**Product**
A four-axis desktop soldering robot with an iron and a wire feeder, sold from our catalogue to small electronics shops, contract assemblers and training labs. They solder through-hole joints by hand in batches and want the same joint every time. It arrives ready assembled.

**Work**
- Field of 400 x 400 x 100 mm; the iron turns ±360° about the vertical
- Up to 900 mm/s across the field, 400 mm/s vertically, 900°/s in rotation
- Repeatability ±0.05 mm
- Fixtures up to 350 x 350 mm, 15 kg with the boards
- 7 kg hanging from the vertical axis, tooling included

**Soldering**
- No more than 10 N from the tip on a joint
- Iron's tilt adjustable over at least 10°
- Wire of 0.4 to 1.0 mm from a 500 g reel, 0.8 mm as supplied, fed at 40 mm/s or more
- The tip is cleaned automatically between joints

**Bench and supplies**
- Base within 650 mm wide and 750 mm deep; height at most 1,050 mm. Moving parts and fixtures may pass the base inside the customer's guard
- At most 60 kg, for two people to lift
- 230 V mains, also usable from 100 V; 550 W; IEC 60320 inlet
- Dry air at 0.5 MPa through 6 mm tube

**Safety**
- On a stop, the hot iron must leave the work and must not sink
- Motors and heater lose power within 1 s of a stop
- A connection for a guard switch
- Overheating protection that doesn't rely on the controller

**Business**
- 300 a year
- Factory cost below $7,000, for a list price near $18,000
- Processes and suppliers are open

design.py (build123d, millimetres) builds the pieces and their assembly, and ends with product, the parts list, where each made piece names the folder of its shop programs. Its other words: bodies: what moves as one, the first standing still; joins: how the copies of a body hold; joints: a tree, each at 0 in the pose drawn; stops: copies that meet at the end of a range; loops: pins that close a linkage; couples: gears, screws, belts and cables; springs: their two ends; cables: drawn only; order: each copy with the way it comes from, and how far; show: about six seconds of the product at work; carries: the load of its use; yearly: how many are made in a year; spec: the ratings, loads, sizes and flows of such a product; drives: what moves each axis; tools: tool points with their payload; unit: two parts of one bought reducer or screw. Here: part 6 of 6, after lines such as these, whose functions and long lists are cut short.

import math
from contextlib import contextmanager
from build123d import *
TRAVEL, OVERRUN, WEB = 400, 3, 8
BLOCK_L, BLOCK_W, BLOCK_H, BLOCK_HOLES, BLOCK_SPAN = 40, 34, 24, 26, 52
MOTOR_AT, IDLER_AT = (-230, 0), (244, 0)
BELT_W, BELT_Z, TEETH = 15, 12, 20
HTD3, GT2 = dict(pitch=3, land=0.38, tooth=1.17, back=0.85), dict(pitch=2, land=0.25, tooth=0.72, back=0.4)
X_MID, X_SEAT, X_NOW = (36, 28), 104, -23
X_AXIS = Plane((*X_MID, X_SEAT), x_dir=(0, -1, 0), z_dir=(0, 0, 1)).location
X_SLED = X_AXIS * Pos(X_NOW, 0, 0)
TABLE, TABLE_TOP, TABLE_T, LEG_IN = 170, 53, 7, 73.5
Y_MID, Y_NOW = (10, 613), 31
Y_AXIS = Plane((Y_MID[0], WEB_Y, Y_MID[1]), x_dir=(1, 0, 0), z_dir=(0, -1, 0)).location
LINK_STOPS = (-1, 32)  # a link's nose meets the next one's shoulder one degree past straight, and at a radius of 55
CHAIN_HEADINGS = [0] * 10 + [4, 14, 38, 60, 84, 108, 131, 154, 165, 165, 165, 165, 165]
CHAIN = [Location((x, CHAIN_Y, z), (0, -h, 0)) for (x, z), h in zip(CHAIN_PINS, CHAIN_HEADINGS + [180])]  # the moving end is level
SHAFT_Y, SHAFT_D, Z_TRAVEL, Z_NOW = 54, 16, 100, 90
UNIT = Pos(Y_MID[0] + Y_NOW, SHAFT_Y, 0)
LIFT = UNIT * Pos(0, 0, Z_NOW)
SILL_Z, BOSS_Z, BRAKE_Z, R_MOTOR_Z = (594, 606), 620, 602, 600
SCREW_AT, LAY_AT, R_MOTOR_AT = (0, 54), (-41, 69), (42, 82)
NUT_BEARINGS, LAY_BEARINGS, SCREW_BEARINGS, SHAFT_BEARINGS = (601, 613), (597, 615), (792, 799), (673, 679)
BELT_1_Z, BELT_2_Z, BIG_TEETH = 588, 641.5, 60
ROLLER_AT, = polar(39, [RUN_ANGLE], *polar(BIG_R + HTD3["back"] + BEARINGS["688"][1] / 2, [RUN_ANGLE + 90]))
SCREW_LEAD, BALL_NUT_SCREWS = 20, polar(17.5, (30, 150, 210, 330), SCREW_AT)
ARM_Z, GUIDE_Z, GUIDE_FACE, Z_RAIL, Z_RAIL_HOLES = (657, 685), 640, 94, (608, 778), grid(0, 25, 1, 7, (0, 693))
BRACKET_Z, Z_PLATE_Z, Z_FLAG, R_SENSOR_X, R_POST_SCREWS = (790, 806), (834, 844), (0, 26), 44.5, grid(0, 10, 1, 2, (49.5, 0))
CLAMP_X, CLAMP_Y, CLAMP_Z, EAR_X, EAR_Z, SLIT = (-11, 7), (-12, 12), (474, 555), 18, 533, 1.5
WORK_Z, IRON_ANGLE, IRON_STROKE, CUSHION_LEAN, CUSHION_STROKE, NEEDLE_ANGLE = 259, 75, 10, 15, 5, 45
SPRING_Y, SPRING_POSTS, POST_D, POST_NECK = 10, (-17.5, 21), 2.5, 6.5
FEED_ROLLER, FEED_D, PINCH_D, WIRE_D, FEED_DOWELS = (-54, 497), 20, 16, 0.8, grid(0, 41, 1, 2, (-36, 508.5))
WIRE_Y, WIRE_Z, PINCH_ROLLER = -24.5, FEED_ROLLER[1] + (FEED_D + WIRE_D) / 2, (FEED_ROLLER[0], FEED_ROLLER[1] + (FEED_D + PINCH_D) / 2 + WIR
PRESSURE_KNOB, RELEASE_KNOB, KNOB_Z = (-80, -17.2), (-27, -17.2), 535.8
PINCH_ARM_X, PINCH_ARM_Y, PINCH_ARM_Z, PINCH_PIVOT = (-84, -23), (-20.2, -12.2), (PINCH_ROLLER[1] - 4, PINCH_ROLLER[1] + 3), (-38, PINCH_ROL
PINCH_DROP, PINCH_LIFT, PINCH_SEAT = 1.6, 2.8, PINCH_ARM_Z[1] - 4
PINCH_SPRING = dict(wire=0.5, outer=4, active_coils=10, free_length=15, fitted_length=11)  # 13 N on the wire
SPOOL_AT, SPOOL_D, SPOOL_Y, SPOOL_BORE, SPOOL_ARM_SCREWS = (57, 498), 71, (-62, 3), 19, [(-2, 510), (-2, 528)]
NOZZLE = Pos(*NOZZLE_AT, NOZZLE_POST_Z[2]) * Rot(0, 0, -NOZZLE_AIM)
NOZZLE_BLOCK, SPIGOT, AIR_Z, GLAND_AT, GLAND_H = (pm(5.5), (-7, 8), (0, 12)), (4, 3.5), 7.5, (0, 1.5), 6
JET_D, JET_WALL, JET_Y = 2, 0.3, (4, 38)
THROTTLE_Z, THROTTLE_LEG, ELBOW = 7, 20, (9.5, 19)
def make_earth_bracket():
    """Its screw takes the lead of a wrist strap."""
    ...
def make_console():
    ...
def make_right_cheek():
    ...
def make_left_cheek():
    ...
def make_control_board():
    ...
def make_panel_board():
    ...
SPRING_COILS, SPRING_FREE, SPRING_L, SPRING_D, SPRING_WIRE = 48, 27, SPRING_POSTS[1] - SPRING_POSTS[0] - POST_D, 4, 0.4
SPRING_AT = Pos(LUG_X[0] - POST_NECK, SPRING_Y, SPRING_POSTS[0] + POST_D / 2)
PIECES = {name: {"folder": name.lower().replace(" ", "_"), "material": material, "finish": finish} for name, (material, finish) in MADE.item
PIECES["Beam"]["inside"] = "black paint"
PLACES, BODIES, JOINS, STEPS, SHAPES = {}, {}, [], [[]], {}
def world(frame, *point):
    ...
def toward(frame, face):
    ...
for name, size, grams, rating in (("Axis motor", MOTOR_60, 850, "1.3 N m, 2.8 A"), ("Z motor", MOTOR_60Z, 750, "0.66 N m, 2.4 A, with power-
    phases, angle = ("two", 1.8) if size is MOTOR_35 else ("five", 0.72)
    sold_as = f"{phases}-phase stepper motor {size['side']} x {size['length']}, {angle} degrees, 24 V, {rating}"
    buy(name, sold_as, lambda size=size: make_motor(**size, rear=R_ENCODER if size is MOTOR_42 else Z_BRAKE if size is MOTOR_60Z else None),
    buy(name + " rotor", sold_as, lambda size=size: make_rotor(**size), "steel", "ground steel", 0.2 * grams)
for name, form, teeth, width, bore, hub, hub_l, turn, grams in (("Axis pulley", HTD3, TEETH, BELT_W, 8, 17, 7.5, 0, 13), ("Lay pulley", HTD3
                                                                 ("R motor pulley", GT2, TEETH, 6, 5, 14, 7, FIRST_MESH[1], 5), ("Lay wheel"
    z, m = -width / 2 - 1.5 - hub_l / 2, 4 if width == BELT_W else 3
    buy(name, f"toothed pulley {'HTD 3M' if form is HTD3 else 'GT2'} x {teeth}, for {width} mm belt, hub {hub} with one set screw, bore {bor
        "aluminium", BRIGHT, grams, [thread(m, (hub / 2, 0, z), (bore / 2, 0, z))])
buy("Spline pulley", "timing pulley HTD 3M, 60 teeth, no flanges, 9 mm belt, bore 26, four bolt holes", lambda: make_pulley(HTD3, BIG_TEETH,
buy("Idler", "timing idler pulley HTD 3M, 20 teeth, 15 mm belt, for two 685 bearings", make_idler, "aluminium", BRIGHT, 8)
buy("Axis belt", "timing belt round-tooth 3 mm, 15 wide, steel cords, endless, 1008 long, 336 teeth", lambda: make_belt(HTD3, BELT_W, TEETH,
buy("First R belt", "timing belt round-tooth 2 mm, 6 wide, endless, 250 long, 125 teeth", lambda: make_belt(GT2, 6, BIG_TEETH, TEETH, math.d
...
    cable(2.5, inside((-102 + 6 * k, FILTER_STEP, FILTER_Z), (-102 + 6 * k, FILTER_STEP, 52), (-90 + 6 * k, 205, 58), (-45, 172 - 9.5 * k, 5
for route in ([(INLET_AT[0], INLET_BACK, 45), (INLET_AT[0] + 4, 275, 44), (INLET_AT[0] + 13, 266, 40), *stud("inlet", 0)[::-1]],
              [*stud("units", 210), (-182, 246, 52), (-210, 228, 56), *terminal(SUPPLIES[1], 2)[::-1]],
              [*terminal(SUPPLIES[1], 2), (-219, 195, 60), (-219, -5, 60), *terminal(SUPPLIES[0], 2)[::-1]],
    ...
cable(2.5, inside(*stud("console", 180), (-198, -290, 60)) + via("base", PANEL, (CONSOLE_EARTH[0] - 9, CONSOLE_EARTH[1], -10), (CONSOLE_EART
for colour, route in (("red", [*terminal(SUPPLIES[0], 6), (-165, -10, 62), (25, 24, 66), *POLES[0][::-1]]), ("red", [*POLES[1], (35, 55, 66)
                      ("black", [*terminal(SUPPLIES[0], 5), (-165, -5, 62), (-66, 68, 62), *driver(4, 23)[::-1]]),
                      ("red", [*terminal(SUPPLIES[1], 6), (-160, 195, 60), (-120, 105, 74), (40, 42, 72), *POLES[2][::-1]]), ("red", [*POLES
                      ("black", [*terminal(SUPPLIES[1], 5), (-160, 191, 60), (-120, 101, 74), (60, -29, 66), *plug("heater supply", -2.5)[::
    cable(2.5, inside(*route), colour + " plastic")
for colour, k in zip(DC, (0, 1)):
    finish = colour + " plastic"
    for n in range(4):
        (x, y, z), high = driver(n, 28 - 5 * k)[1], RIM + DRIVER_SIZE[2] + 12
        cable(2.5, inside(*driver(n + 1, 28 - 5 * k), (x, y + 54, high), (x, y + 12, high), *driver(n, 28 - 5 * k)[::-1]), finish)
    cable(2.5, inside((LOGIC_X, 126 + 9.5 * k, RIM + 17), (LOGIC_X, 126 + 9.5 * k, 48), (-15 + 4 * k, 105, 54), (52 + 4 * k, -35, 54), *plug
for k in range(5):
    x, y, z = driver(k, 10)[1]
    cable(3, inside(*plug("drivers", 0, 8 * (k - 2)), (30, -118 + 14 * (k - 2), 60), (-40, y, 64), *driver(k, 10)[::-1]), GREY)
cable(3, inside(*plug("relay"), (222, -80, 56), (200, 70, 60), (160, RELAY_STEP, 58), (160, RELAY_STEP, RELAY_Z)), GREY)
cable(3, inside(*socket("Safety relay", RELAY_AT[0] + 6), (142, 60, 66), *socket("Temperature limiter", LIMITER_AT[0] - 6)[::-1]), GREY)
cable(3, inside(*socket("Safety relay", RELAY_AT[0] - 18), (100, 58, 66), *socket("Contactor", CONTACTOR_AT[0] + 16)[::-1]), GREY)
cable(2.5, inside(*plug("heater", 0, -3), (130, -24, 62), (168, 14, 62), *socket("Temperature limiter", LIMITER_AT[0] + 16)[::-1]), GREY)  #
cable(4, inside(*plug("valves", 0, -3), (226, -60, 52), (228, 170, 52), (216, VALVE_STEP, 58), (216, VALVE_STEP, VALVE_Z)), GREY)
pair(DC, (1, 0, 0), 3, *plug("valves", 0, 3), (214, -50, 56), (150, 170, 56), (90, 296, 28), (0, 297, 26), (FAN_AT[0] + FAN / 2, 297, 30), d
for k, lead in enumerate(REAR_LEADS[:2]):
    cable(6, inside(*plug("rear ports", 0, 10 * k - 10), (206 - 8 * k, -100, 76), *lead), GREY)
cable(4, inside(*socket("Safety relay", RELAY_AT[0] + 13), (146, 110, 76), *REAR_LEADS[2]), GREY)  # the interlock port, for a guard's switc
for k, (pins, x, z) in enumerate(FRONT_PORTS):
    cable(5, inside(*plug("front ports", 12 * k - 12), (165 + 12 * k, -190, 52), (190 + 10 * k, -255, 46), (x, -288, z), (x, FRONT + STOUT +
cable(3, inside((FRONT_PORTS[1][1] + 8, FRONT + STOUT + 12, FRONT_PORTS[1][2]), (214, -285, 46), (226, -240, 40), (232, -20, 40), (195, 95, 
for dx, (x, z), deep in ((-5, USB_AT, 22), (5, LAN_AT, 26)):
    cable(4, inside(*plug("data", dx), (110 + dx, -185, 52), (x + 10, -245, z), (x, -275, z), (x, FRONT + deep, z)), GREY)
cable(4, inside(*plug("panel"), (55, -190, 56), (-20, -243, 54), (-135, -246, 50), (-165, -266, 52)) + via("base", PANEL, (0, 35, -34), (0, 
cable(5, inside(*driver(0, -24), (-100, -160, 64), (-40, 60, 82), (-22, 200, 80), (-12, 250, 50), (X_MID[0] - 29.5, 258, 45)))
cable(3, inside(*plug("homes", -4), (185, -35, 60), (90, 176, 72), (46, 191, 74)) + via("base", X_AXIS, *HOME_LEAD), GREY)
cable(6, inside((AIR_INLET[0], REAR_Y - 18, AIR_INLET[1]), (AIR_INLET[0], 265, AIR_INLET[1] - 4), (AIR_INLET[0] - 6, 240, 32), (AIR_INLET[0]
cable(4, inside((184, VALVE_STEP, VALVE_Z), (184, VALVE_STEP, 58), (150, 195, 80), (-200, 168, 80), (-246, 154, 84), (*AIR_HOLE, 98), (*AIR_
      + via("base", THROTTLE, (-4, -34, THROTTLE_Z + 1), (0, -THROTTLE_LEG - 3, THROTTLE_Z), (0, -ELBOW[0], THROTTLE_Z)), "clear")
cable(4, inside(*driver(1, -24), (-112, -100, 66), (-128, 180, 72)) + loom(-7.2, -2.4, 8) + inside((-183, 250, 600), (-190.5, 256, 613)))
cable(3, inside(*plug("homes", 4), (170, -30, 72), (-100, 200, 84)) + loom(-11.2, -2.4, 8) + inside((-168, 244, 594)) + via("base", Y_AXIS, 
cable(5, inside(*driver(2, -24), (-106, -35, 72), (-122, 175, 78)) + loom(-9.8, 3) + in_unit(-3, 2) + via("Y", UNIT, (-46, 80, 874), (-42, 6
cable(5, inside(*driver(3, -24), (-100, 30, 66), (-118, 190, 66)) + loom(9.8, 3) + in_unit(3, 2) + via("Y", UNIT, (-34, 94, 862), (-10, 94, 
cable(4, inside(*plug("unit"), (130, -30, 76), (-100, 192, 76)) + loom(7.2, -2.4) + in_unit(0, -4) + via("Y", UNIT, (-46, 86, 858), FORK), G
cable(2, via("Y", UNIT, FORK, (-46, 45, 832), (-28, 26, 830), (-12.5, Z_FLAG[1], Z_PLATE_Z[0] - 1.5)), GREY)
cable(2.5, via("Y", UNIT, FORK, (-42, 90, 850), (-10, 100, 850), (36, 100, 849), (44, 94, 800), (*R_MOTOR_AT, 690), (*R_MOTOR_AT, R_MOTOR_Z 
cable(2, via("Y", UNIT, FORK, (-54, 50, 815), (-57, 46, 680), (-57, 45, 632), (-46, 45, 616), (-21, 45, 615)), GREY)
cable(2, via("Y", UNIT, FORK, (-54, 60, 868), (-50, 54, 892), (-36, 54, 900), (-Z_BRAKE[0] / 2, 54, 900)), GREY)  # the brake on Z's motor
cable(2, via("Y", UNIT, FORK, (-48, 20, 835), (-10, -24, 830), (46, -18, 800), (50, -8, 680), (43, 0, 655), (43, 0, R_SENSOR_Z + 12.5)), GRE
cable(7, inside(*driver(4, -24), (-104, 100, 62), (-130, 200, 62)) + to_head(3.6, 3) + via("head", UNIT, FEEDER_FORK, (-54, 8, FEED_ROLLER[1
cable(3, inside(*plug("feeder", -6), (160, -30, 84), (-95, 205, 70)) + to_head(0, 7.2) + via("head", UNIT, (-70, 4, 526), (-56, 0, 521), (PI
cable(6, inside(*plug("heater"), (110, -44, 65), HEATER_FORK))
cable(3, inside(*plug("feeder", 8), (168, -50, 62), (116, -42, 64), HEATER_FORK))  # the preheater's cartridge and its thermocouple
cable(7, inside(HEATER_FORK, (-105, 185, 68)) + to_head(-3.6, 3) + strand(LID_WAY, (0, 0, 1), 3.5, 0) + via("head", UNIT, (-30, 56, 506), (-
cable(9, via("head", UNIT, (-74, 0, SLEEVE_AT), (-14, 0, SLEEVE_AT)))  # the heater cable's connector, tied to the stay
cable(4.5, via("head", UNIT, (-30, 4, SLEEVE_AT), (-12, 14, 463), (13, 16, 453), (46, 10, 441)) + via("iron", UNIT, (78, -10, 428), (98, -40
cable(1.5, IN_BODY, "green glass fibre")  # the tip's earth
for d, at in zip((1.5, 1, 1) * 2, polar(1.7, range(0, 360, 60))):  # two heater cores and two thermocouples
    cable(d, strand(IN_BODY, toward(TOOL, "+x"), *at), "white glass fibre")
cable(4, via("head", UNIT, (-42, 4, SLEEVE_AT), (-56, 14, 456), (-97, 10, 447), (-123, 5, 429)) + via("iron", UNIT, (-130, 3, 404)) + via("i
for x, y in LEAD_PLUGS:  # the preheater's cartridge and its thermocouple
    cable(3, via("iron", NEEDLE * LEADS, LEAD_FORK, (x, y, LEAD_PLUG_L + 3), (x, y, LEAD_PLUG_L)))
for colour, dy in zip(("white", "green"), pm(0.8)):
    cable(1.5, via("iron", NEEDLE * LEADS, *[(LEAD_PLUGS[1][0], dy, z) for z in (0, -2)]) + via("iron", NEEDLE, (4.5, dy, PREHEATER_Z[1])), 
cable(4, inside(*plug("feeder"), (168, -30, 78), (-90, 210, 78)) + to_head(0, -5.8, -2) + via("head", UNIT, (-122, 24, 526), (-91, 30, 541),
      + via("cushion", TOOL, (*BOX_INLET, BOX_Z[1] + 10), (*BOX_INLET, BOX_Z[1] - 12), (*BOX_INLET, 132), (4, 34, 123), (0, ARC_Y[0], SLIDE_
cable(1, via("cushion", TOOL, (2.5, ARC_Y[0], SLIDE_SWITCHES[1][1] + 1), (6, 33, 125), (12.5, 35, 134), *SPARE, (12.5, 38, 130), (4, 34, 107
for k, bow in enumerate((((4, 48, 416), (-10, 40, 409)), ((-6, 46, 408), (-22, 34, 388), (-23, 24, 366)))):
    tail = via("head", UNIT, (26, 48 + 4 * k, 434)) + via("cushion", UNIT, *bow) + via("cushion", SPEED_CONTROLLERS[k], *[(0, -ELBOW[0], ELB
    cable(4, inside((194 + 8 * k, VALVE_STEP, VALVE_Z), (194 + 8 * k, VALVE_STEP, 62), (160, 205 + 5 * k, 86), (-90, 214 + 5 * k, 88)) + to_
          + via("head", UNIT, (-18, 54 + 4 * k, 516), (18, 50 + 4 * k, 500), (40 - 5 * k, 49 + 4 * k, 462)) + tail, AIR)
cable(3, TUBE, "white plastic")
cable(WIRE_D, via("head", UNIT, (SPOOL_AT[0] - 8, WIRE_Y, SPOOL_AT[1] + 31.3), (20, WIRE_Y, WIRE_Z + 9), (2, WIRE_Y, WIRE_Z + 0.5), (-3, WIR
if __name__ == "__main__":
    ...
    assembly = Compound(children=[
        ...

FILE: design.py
        *copies("Control board", make_control_board()),  # Control board
        *copies("Earth bracket", make_earth_bracket()),  # Earth bracket
        *copies("Left cheek", make_left_cheek()),  # Left cheek
        *copies("Right cheek", make_right_cheek()),  # Right cheek
        *copies("Console", make_console()),  # Console
        *copies("Panel board", make_panel_board()),  # Panel board
        *copies("Earth tag"),  # Earth tag
        *copies("Axis motor"),  # Axis motor
        *copies("Axis motor rotor"),  # Axis motor rotor
        *copies("Axis pulley"),  # Axis pulley
        *copies("Home switch"),  # Home switch
        *copies("Idler"),  # Idler
        *copies("Bearing 685 outer"),  # Bearing 685 outer
        *copies("Bearing 685 inner"),  # Bearing 685 inner
        *copies("E-clip"),  # E-clip
        *copies("Axis belt"),  # Axis belt
        *copies("Axis rail"),  # Axis rail
        *copies("Axis block"),  # Axis block
        *copies("Buffer"),  # Buffer
        *copies("Cover post"),  # Cover post
        *copies("Blanking plug"),  # Blanking plug
        *copies("Z rail"),  # Z rail
        *copies("Z block"),  # Z block
        *copies("Stop pin"),  # Stop pin
        *copies("Cable bush"),  # Cable bush
        *copies("Bearing 6901 outer"),  # Bearing 6901 outer
        *copies("Bearing 6901 inner"),  # Bearing 6901 inner
        *copies("Washer M4"),  # Washer M4
        *copies("Bearing 708 outer"),  # Bearing 708 outer
        *copies("Bearing 708 inner"),  # Bearing 708 inner
        *copies("Ball screw"),  # Ball screw
        *copies("Ball nut"),  # Ball nut
        *copies("Screw locknut"),  # Screw locknut
        *copies("Coupling"),  # Coupling
        *copies("Z motor"),  # Z motor
        *copies("Z motor rotor"),  # Z motor rotor
        *copies("Home sensor"),  # Home sensor
        *copies("Bearing 6806 outer"),  # Bearing 6806 outer
        *copies("Bearing 6806 inner"),  # Bearing 6806 inner
        *copies("Bearing 688 outer"),  # Bearing 688 outer
        *copies("Bearing 688 inner"),  # Bearing 688 inner
        *copies("Brake"),  # Brake
        *copies("Brake disc"),  # Brake disc
        *copies("R motor"),  # R motor
        *copies("R motor rotor"),  # R motor rotor
        *copies("Spline nut"),  # Spline nut
        *copies("Spline shaft"),  # Spline shaft
        *copies("Circlip"),  # Circlip
        *copies("Wiper"),  # Wiper
        *copies("Spline pulley"),  # Spline pulley
        *copies("Lay pulley"),  # Lay pulley
        *copies("Lay wheel"),  # Lay wheel
        *copies("R motor pulley"),  # R motor pulley
        *copies("First R belt"),  # First R belt
        *copies("Second R belt"),  # Second R belt
        *copies("Shaft locknut"),  # Shaft locknut
        *copies("Clinch nut M4"),  # Clinch nut M4
        *copies("Fixed chain end"),  # Fixed chain end
        *copies("Chain link"),  # Chain link
        *copies("Moving chain end"),  # Moving chain end
        *copies("Tie mount"),  # Tie mount
        *copies("Clinch nut"),  # Clinch nut
        *copies("Encoder"),  # Encoder
        *copies("Feed motor"),  # Feed motor
        *copies("Feed motor rotor"),  # Feed motor rotor
        *copies("Bearing 684 outer"),  # Bearing 684 outer
        *copies("Bearing 684 inner"),  # Bearing 684 inner
        *copies("Encoder magnet"),  # Encoder magnet
        *copies("Pressure knob"),  # Pressure knob
        *copies("Release knob"),  # Release knob
        *copies("Window knob"),  # Window knob
        *copies("Grommet"),  # Grommet
        *copies("Spring post"),  # Spring post
        *copies("Cushion rail"),  # Cushion rail
        *copies("Cushion block"),  # Cushion block
        *copies("Slide body"),  # Slide body
        *copies("Slide table"),  # Slide table
        *copies("Stroke adjuster"),  # Stroke adjuster
        *copies("Speed controller"),  # Speed controller
        *copies("Speed controller knob"),  # Speed controller knob
        *copies("Lead bush"),  # Lead bush
        *copies("Heater"),  # Heater
        *copies("Heat shield"),  # Heat shield
        *copies("Tip"),  # Tip
        *copies("Heater socket"),  # Heater socket
        *copies("Heater plug"),  # Heater plug
        *copies("Nut M2.5"),  # Nut M2.5
        *copies("Hex screw M2.5x5"),  # Hex screw M2.5x5
        *copies("Needle"),  # Needle
        *copies("Preheater"),  # Preheater
        *copies("Tube nut"),  # Tube nut
        *copies("Lead boot"),  # Lead boot
        *copies("Preheater plug"),  # Preheater plug
        *copies("Plug ring"),  # Plug ring
        *copies("Lead tie"),  # Lead tie
        *copies("Heater screw"),  # Heater screw
        *copies("Spool stud"),  # Spool stud
        *copies("Reel"),  # Reel
        *copies("Solder"),  # Solder
        *copies("Drag washer"),  # Drag washer
        *copies("Spool knob"),  # Spool knob
        *copies("Slot nut"),  # Slot nut
        *copies("Fence cap"),  # Fence cap
        *copies("Nut M4"),  # Nut M4
        *copies("Box knob"),  # Box knob
        *copies("Pipe gland"),  # Pipe gland
        *copies("Throttle"),  # Throttle
        *copies("Throttle knob"),  # Throttle knob
        *copies("Earth stud"),  # Earth stud
        *copies("Motor supply"),  # Motor supply
        *copies("Heater supply"),  # Heater supply
        *copies("Logic supply"),  # Logic supply
        *copies("Driver"),  # Driver
        *copies("Feed driver"),  # Feed driver
        *copies("Mains filter"),  # Mains filter
        *copies("Safety relay"),  # Safety relay
        *copies("Contactor"),  # Contactor
        *copies("Temperature limiter"),  # Temperature limiter
        *copies("Valve block"),  # Valve block
        *copies("Board post"),  # Board post
        *copies("Mains inlet"),  # Mains inlet
        *copies("Fan"),  # Fan
        *copies("Socket D37"),  # Socket D37
        *copies("Socket D25"),  # Socket D25
        *copies("Socket D9"),  # Socket D9
        *copies("Jack screw"),  # Jack screw
        *copies("Air inlet"),  # Air inlet
        *copies("Air inlet nut"),  # Air inlet nut
        *copies("Foot"),  # Foot
        *copies("Cheek insert"),  # Cheek insert
        *copies("Power switch"),  # Power switch
        *copies("Console seal"),  # Console seal
        *copies("Panel post"),  # Panel post
        *copies("Keypad"),  # Keypad
        *copies("Key"),  # Key
        *copies("Display window"),  # Display window
        *copies("USB socket"),  # USB socket
        *copies("LAN socket"),  # LAN socket
        *copies("Socket D15"),  # Socket D15
        *copies("Button screw M4x8"),  # Button screw M4x8
        *copies("Flat screw M3x10"),  # Flat screw M3x10
        *copies("Set screw M4x5"),  # Set screw M4x5
        *copies("Cap screw M4x12"),  # Cap screw M4x12
        *copies("Cap screw M2.5x8"),  # Cap screw M2.5x8
        *copies("Button screw M4x16"),  # Button screw M4x16
        *copies("Cap screw M2.5x10"),  # Cap screw M2.5x10
        *copies("Cap screw M4x8"),  # Cap screw M4x8
        *copies("Cap screw M4x14"),  # Cap screw M4x14
        *copies("Cap screw M3x10"),  # Cap screw M3x10
        *copies("Dowel 4x24"),  # Dowel 4x24
        *copies("Button screw M4x30"),  # Button screw M4x30
        *copies("Cap screw M4x10"),  # Cap screw M4x10
        *copies("Dowel 6x14"),  # Dowel 6x14
        *copies("Diamond pin 6x14"),  # Diamond pin 6x14
        *copies("Cap screw M8x30"),  # Cap screw M8x30
        *copies("Flat screw M8x25"),  # Flat screw M8x25
        *copies("Button screw M3x12"),  # Button screw M3x12
        *copies("Flat screw M4x12"),  # Flat screw M4x12
        *copies("Dowel 4x12"),  # Dowel 4x12
        *copies("Diamond pin 4x12"),  # Diamond pin 4x12
        *copies("Dowel 3x50"),  # Dowel 3x50
        *copies("Dowel 4x16"),  # Dowel 4x16
        *copies("Diamond pin 4x16"),  # Diamond pin 4x16
        *copies("Cap screw M4x16"),  # Cap screw M4x16
        *copies("Set screw M4x6"),  # Set screw M4x6
        *copies("Cap screw M3x8"),  # Cap screw M3x8
        *copies("Cap screw M3x30"),  # Cap screw M3x30
        *copies("Button screw M3x10"),  # Button screw M3x10
        *copies("Cap screw M3x20"),  # Cap screw M3x20
        *copies("Cap screw M3x40"),  # Cap screw M3x40
        *copies("Set screw M3x5"),  # Set screw M3x5
        *copies("Button screw M4x10"),  # Button screw M4x10
        *copies("Button screw M3x6"),  # Button screw M3x6
        *copies("Button screw M3x8"),  # Button screw M3x8
        *copies("Button screw M3x5"),  # Button screw M3x5
        *copies("Dowel 2.5x10"),  # Dowel 2.5x10
        *copies("Flat screw M3x8"),  # Flat screw M3x8
        *copies("Dowel 2.5x20"),  # Dowel 2.5x20
        *copies("Dowel 2.5x18"),  # Dowel 2.5x18
        *copies("Dowel 3x14"),  # Dowel 3x14
        *copies("Cap screw M4x20"),  # Cap screw M4x20
        *copies("Dowel 3x24"),  # Dowel 3x24
        *copies("Cap screw M3x18"),  # Cap screw M3x18
        *copies("Cap screw M3x16"),  # Cap screw M3x16
        *copies("Cap screw M2.5x12"),  # Cap screw M2.5x12
        *copies("Dowel 3x10"),  # Dowel 3x10
        *copies("Diamond pin 3x10"),  # Diamond pin 3x10
        *copies("Cap screw M3x12"),  # Cap screw M3x12
        *copies("Cap screw M3x14"),  # Cap screw M3x14
        *copies("Dowel 5x40"),  # Dowel 5x40
        *copies("Cap screw M2.5x20"),  # Cap screw M2.5x20
        *copies("Cap screw M2.5x5"),  # Cap screw M2.5x5
        *copies("Cap screw M2.5x4"),  # Cap screw M2.5x4
        *copies("Cap screw M6x16"),  # Cap screw M6x16
        *copies("Flat screw M4x20"),  # Flat screw M4x20
        *copies("Cap screw M3x6"),  # Cap screw M3x6
        *copies("Button screw M4x6"),  # Button screw M4x6
        *copies("Cap screw M5x20"),  # Cap screw M5x20
        *copies("Button screw M4x12"),  # Button screw M4x12
    ])


def joint(name, kind, parent, frame, axis, at=(0, 0, 0), moves=None, **more):
    return {"name": name, "type": kind, "on": parent, "moves": moves or name, "at": world(frame, *at), "axis": toward(frame, axis), **more}


def belt_axis(name, frame, now, k):
    joints = [joint(name, "slide", "base", frame, "+x", (now, 0, BLOCK_H), range=[-TRAVEL / 2 - now, TRAVEL / 2 - now]),
              joint(f"{name} motor", "hinge", "base", frame, "+z", (*MOTOR_AT, 0)), joint(f"{name} idler", "hinge", "base", frame, "+z", (*IDLER_AT, BELT_Z))]
    couples = [{"follows": f"{name} motor", "drive": name, "ratio": -360 / (TEETH * HTD3["pitch"]), "between": [f"Axis pulley-{k}", f"Belt jaw-{k}"], "belt": f"Axis belt-{k}"},
               {"follows": f"{name} idler", "drive": f"{name} motor", "ratio": 1, "between": [f"Idler-{k}", f"Axis pulley-{k}"], "belt": f"Axis belt-{k}"}]
    return joints, couples


def chain_hinge(k):
    """The first link that moves can't sag past straight, for it lies on the tray."""
    bent, stops = CHAIN_HEADINGS[k] - CHAIN_HEADINGS[k - 1], (0, LINK_STOPS[1]) if k == FIRST_LOOSE else LINK_STOPS
    return joint(LINK_BODIES[k], "hinge", LINK_BODIES[k - 1], CHAIN[k], "-y", range=[stop - bent for stop in stops], limp=True)


def carriage_to(y):
    """As Y goes to the left, the last links roll out of the chain's bend and lie straight on their stops."""
    share = y / (-TRAVEL / 2 - Y_NOW)
    return {"Y": y, **{LINK_BODIES[k]: round(share * (CHAIN_HEADINGS[k - 1] - CHAIN_HEADINGS[k]), 1) for k in range(-7, 0)}}


(X_JOINTS, X_COUPLES), (Y_JOINTS, Y_COUPLES) = belt_axis("X", X_AXIS, X_NOW, 1), belt_axis("Y", Y_AXIS, Y_NOW, 2)
Z_RANGE = [-Z_NOW, Z_TRAVEL - Z_NOW]
PINCH_RANGE = [round(math.degrees(way_up / (PINCH_PIVOT[0] - PINCH_ARM_X[0] - 1)), 2) for way_up in (-PINCH_DROP, PINCH_LIFT)]

product = {
    "name": "Four-axis desktop soldering robot",
    "yearly": 300,
    "pieces": PIECES,

    "bodies": BODIES,
    "joins": JOINS,
    "joints": [
        *X_JOINTS, *Y_JOINTS,
        joint("Z", "slide", "Y", LIFT, "+z", (0, GUIDE_FACE, GUIDE_Z), range=Z_RANGE),
        joint("Z screw", "hinge", "Y", SCREW, "+z", (0, 0, BRACKET_Z[0])),
        joint("R", "hinge", "Y", UNIT, "+z", (0, 0, NUT_BEARINGS[1]), range=[-360, 360]),
        joint("spline", "slide", "R", UNIT, "+z", (0, 0, NUT_BEARINGS[1]), "head", range=Z_RANGE),
        joint("R layshaft", "hinge", "Y", LAY, "+z", (0, 0, LAY_BEARINGS[1])),
        joint("R motor", "hinge", "Y", UNIT, "+z", (*R_MOTOR_AT, R_MOTOR_Z)),
        joint("R roller", "hinge", "Y", UNIT, "+z", (*ROLLER_AT, BELT_2_Z)),
        joint("feed", "hinge", "head", UNIT, "-y", (FEED_ROLLER[0], WIRE_Y, FEED_ROLLER[1])),
        joint("pinch arm", "hinge", "head", UNIT, "+y", (PINCH_PIVOT[0], sum(PINCH_ARM_Y) / 2, PINCH_PIVOT[1]), range=PINCH_RANGE, holds_by="load"),  # the wire lifts it
        joint("pinch", "hinge", "pinch arm", UNIT, "-y", (PINCH_ROLLER[0], WIRE_Y, PINCH_ROLLER[1])),  # only the wire turns it
        joint("spool", "hinge", "head", UNIT, "-y", (SPOOL_AT[0], SPOOL_Y[1], SPOOL_AT[1]), holds_by=["Drag washer-1", "Reel-1"]),
        joint("cushion", "slide", "head", GUIDE, "+z", (0, SPRING_Y, 0), range=[0, CUSHION_STROKE]),
        joint("iron", "slide", "cushion", TOOL, "+z", (0, 18, 129), range=[-IRON_STROKE, 0]),
        *[chain_hinge(k) for k in range(FIRST_LOOSE, len(LINK_BODIES))],
    ],
    "loops": [{"between": ["head", "Z"], "at": world(LIFT, 0, 0, SHAFT_BEARINGS[1]), "axis": [0, 0, 1]},
              {"between": [LINK_BODIES[-1], "Y"], "at": world(CHAIN[-1], 0, 0, 0), "axis": [0, -1, 0]}],
    "couples": [
        *X_COUPLES, *Y_COUPLES,
        {"follows": "Z screw", "drive": "Z", "ratio": -360 / SCREW_LEAD, "between": ["Ball screw-1", "Ball nut-1"], "unit": True},
        {"follows": "R layshaft", "drive": "R", "ratio": BIG_TEETH / TEETH, "between": ["Lay pulley-1", "Spline pulley-1"], "belt": "Second R belt-1"},
        {"follows": "R motor", "drive": "R layshaft", "ratio": BIG_TEETH / TEETH, "between": ["R motor pulley-1", "Lay wheel-1"], "belt": "First R belt-1"},
        {"follows": "R roller", "drive": "R layshaft", "between": [ROLLER, "Lay pulley-1"], "belt": "Second R belt-1", "crossed": True},  # it runs on the belt's back
    ],
    "stops": [*[{"joint": "cushion", "at": at, "between": between} for at, between in ((0, ["Cushion rail-1", "Cushion stop-1"]), (CUSHION_STROKE, ["Cushion bar-1", CUSHION_PIN]))],
              *[{"joint": "pinch arm", "at": at, "between": ["Pinch arm-1", "Feed block-1"]} for at in PINCH_RANGE]],
    "springs": [{"copy": "Cushion spring-1", "from": ["head", world(GUIDE * SPRING_AT, 0, 0, 0)], "to": ["cushion", world(GUIDE * SPRING_AT, 0, 0, SPRING_L)]},
                {"copy": "Pinch spring-1", "from": ["head", world(UNIT, *PRESSURE_KNOB, PINCH_SEAT + PINCH_SPRING["fitted_length"])], "to": ["pinch arm", world(UNIT, *PRESSURE_KNOB, PINCH_SEAT)]}],
    "drives": [
        {"joint": "X", "by": ["Axis motor-1", "Axis motor rotor-1"], "rated": 63, "peak": 130, "speed": 900},  # 0.6 N m at 900 rpm; above 7 kg the controller lowers its 3 m/s2 to 2.1, so that load and wipers ask 45 N at most
        {"joint": "Y", "by": ["Axis motor-2", "Axis motor rotor-2"], "rated": 63, "peak": 130, "speed": 900},
        {"joint": "Z", "by": ["Z motor-1", "Z motor rotor-1"], "rated": 110, "peak": 185, "speed": 400, "brake": True},
        {"joint": "R", "by": ["R motor-1", "R motor rotor-1"], "rated": 1.3, "peak": 2.0, "speed": 900},  # 0.15 N m at 1350 rpm through 9 to 1; the motor's encoder tells the turn, the flag sets zero
        {"joint": "feed", "by": ["Feed motor-1", "Feed motor rotor-1"], "rated": 0.06, "peak": 0.1, "speed": 290},  # 50 mm of wire a second
        {"joint": "iron", "by": ["Slide body-1", "Slide table-1"], "rated": 19, "peak": 25, "speed": 100},  # the speed controllers set the speed, and the cushion limits the force on the work to about 6 N
    ],
    "tools": [{"on": "Table-1", "at": world(X_SLED, 0, 0, TABLE_TOP), "payload_kg": 15},
              {"on": "Shaft clamp-1", "at": world(UNIT, 0, 0, CLAMP_Z[0]), "payload_kg": 5}],  # 7 kg on the shaft, less the head
    "carries": [{"on": ["Table-1"], "newtons": 150}],
    "cables": CABLES,
    "order": STEPS[0],
    "show": [
        {"move": {"X": -30, **carriage_to(-40), "Z": -85, "R": 30}, "seconds": 1},
        {"move": {"iron": -IRON_STROKE, "feed": 120, "pinch": -150, "spool": 35}, "seconds": 0.5},
        {"move": {"iron": 0, "Z": -50}, "seconds": 0.3},
        {"move": {"X": 60, **carriage_to(-10), "Z": -85, "R": -200}, "seconds": 1},
        {"move": {"iron": -IRON_STROKE, "feed": 240, "pinch": -300, "spool": 70}, "seconds": 0.5},
        {"move": {"iron": 0, "Z": -50, "R": 90}, "seconds": 0.7},
        {"move": {"X": 215, **carriage_to(-TRAVEL / 2 - Y_NOW), "Z": 0}, "seconds": 1},
        {"move": {"Z": -56, "iron": -IRON_STROKE}, "seconds": 0.5},
        {"move": {"Z": 0, "iron": 0}, "seconds": 0.3},
        {"move": {"X": 0, **carriage_to(0), "R": 0}, "seconds": 0.9},
    ],
    "spec": {"size": [584, 635, 959], "grams": 52400, "volts": 230, "watts": 550, "hot": {"Heater-1": 450, "Preheater-1": 120, "Tube nut-1": 100},  # only the heater's nose is so hot: past the air gap and the mica about 7 W reach the iron's body, which stays near 60
             "flows": [{"of": "air", "bar": 5, "in": world(THROTTLE, 0, 1 - THROTTLE_LEG, THROTTLE_Z), "out": world(NOZZLE, 0, JET_Y[1] - 1, AIR_Z), "bore": 1}],
             "loads": [{"on": "Table-1", "newtons": 150, "way": [0, 0, -1]}, {"on": "Shaft clamp-1", "newtons": 70, "way": [0, 0, -1]}]},
}
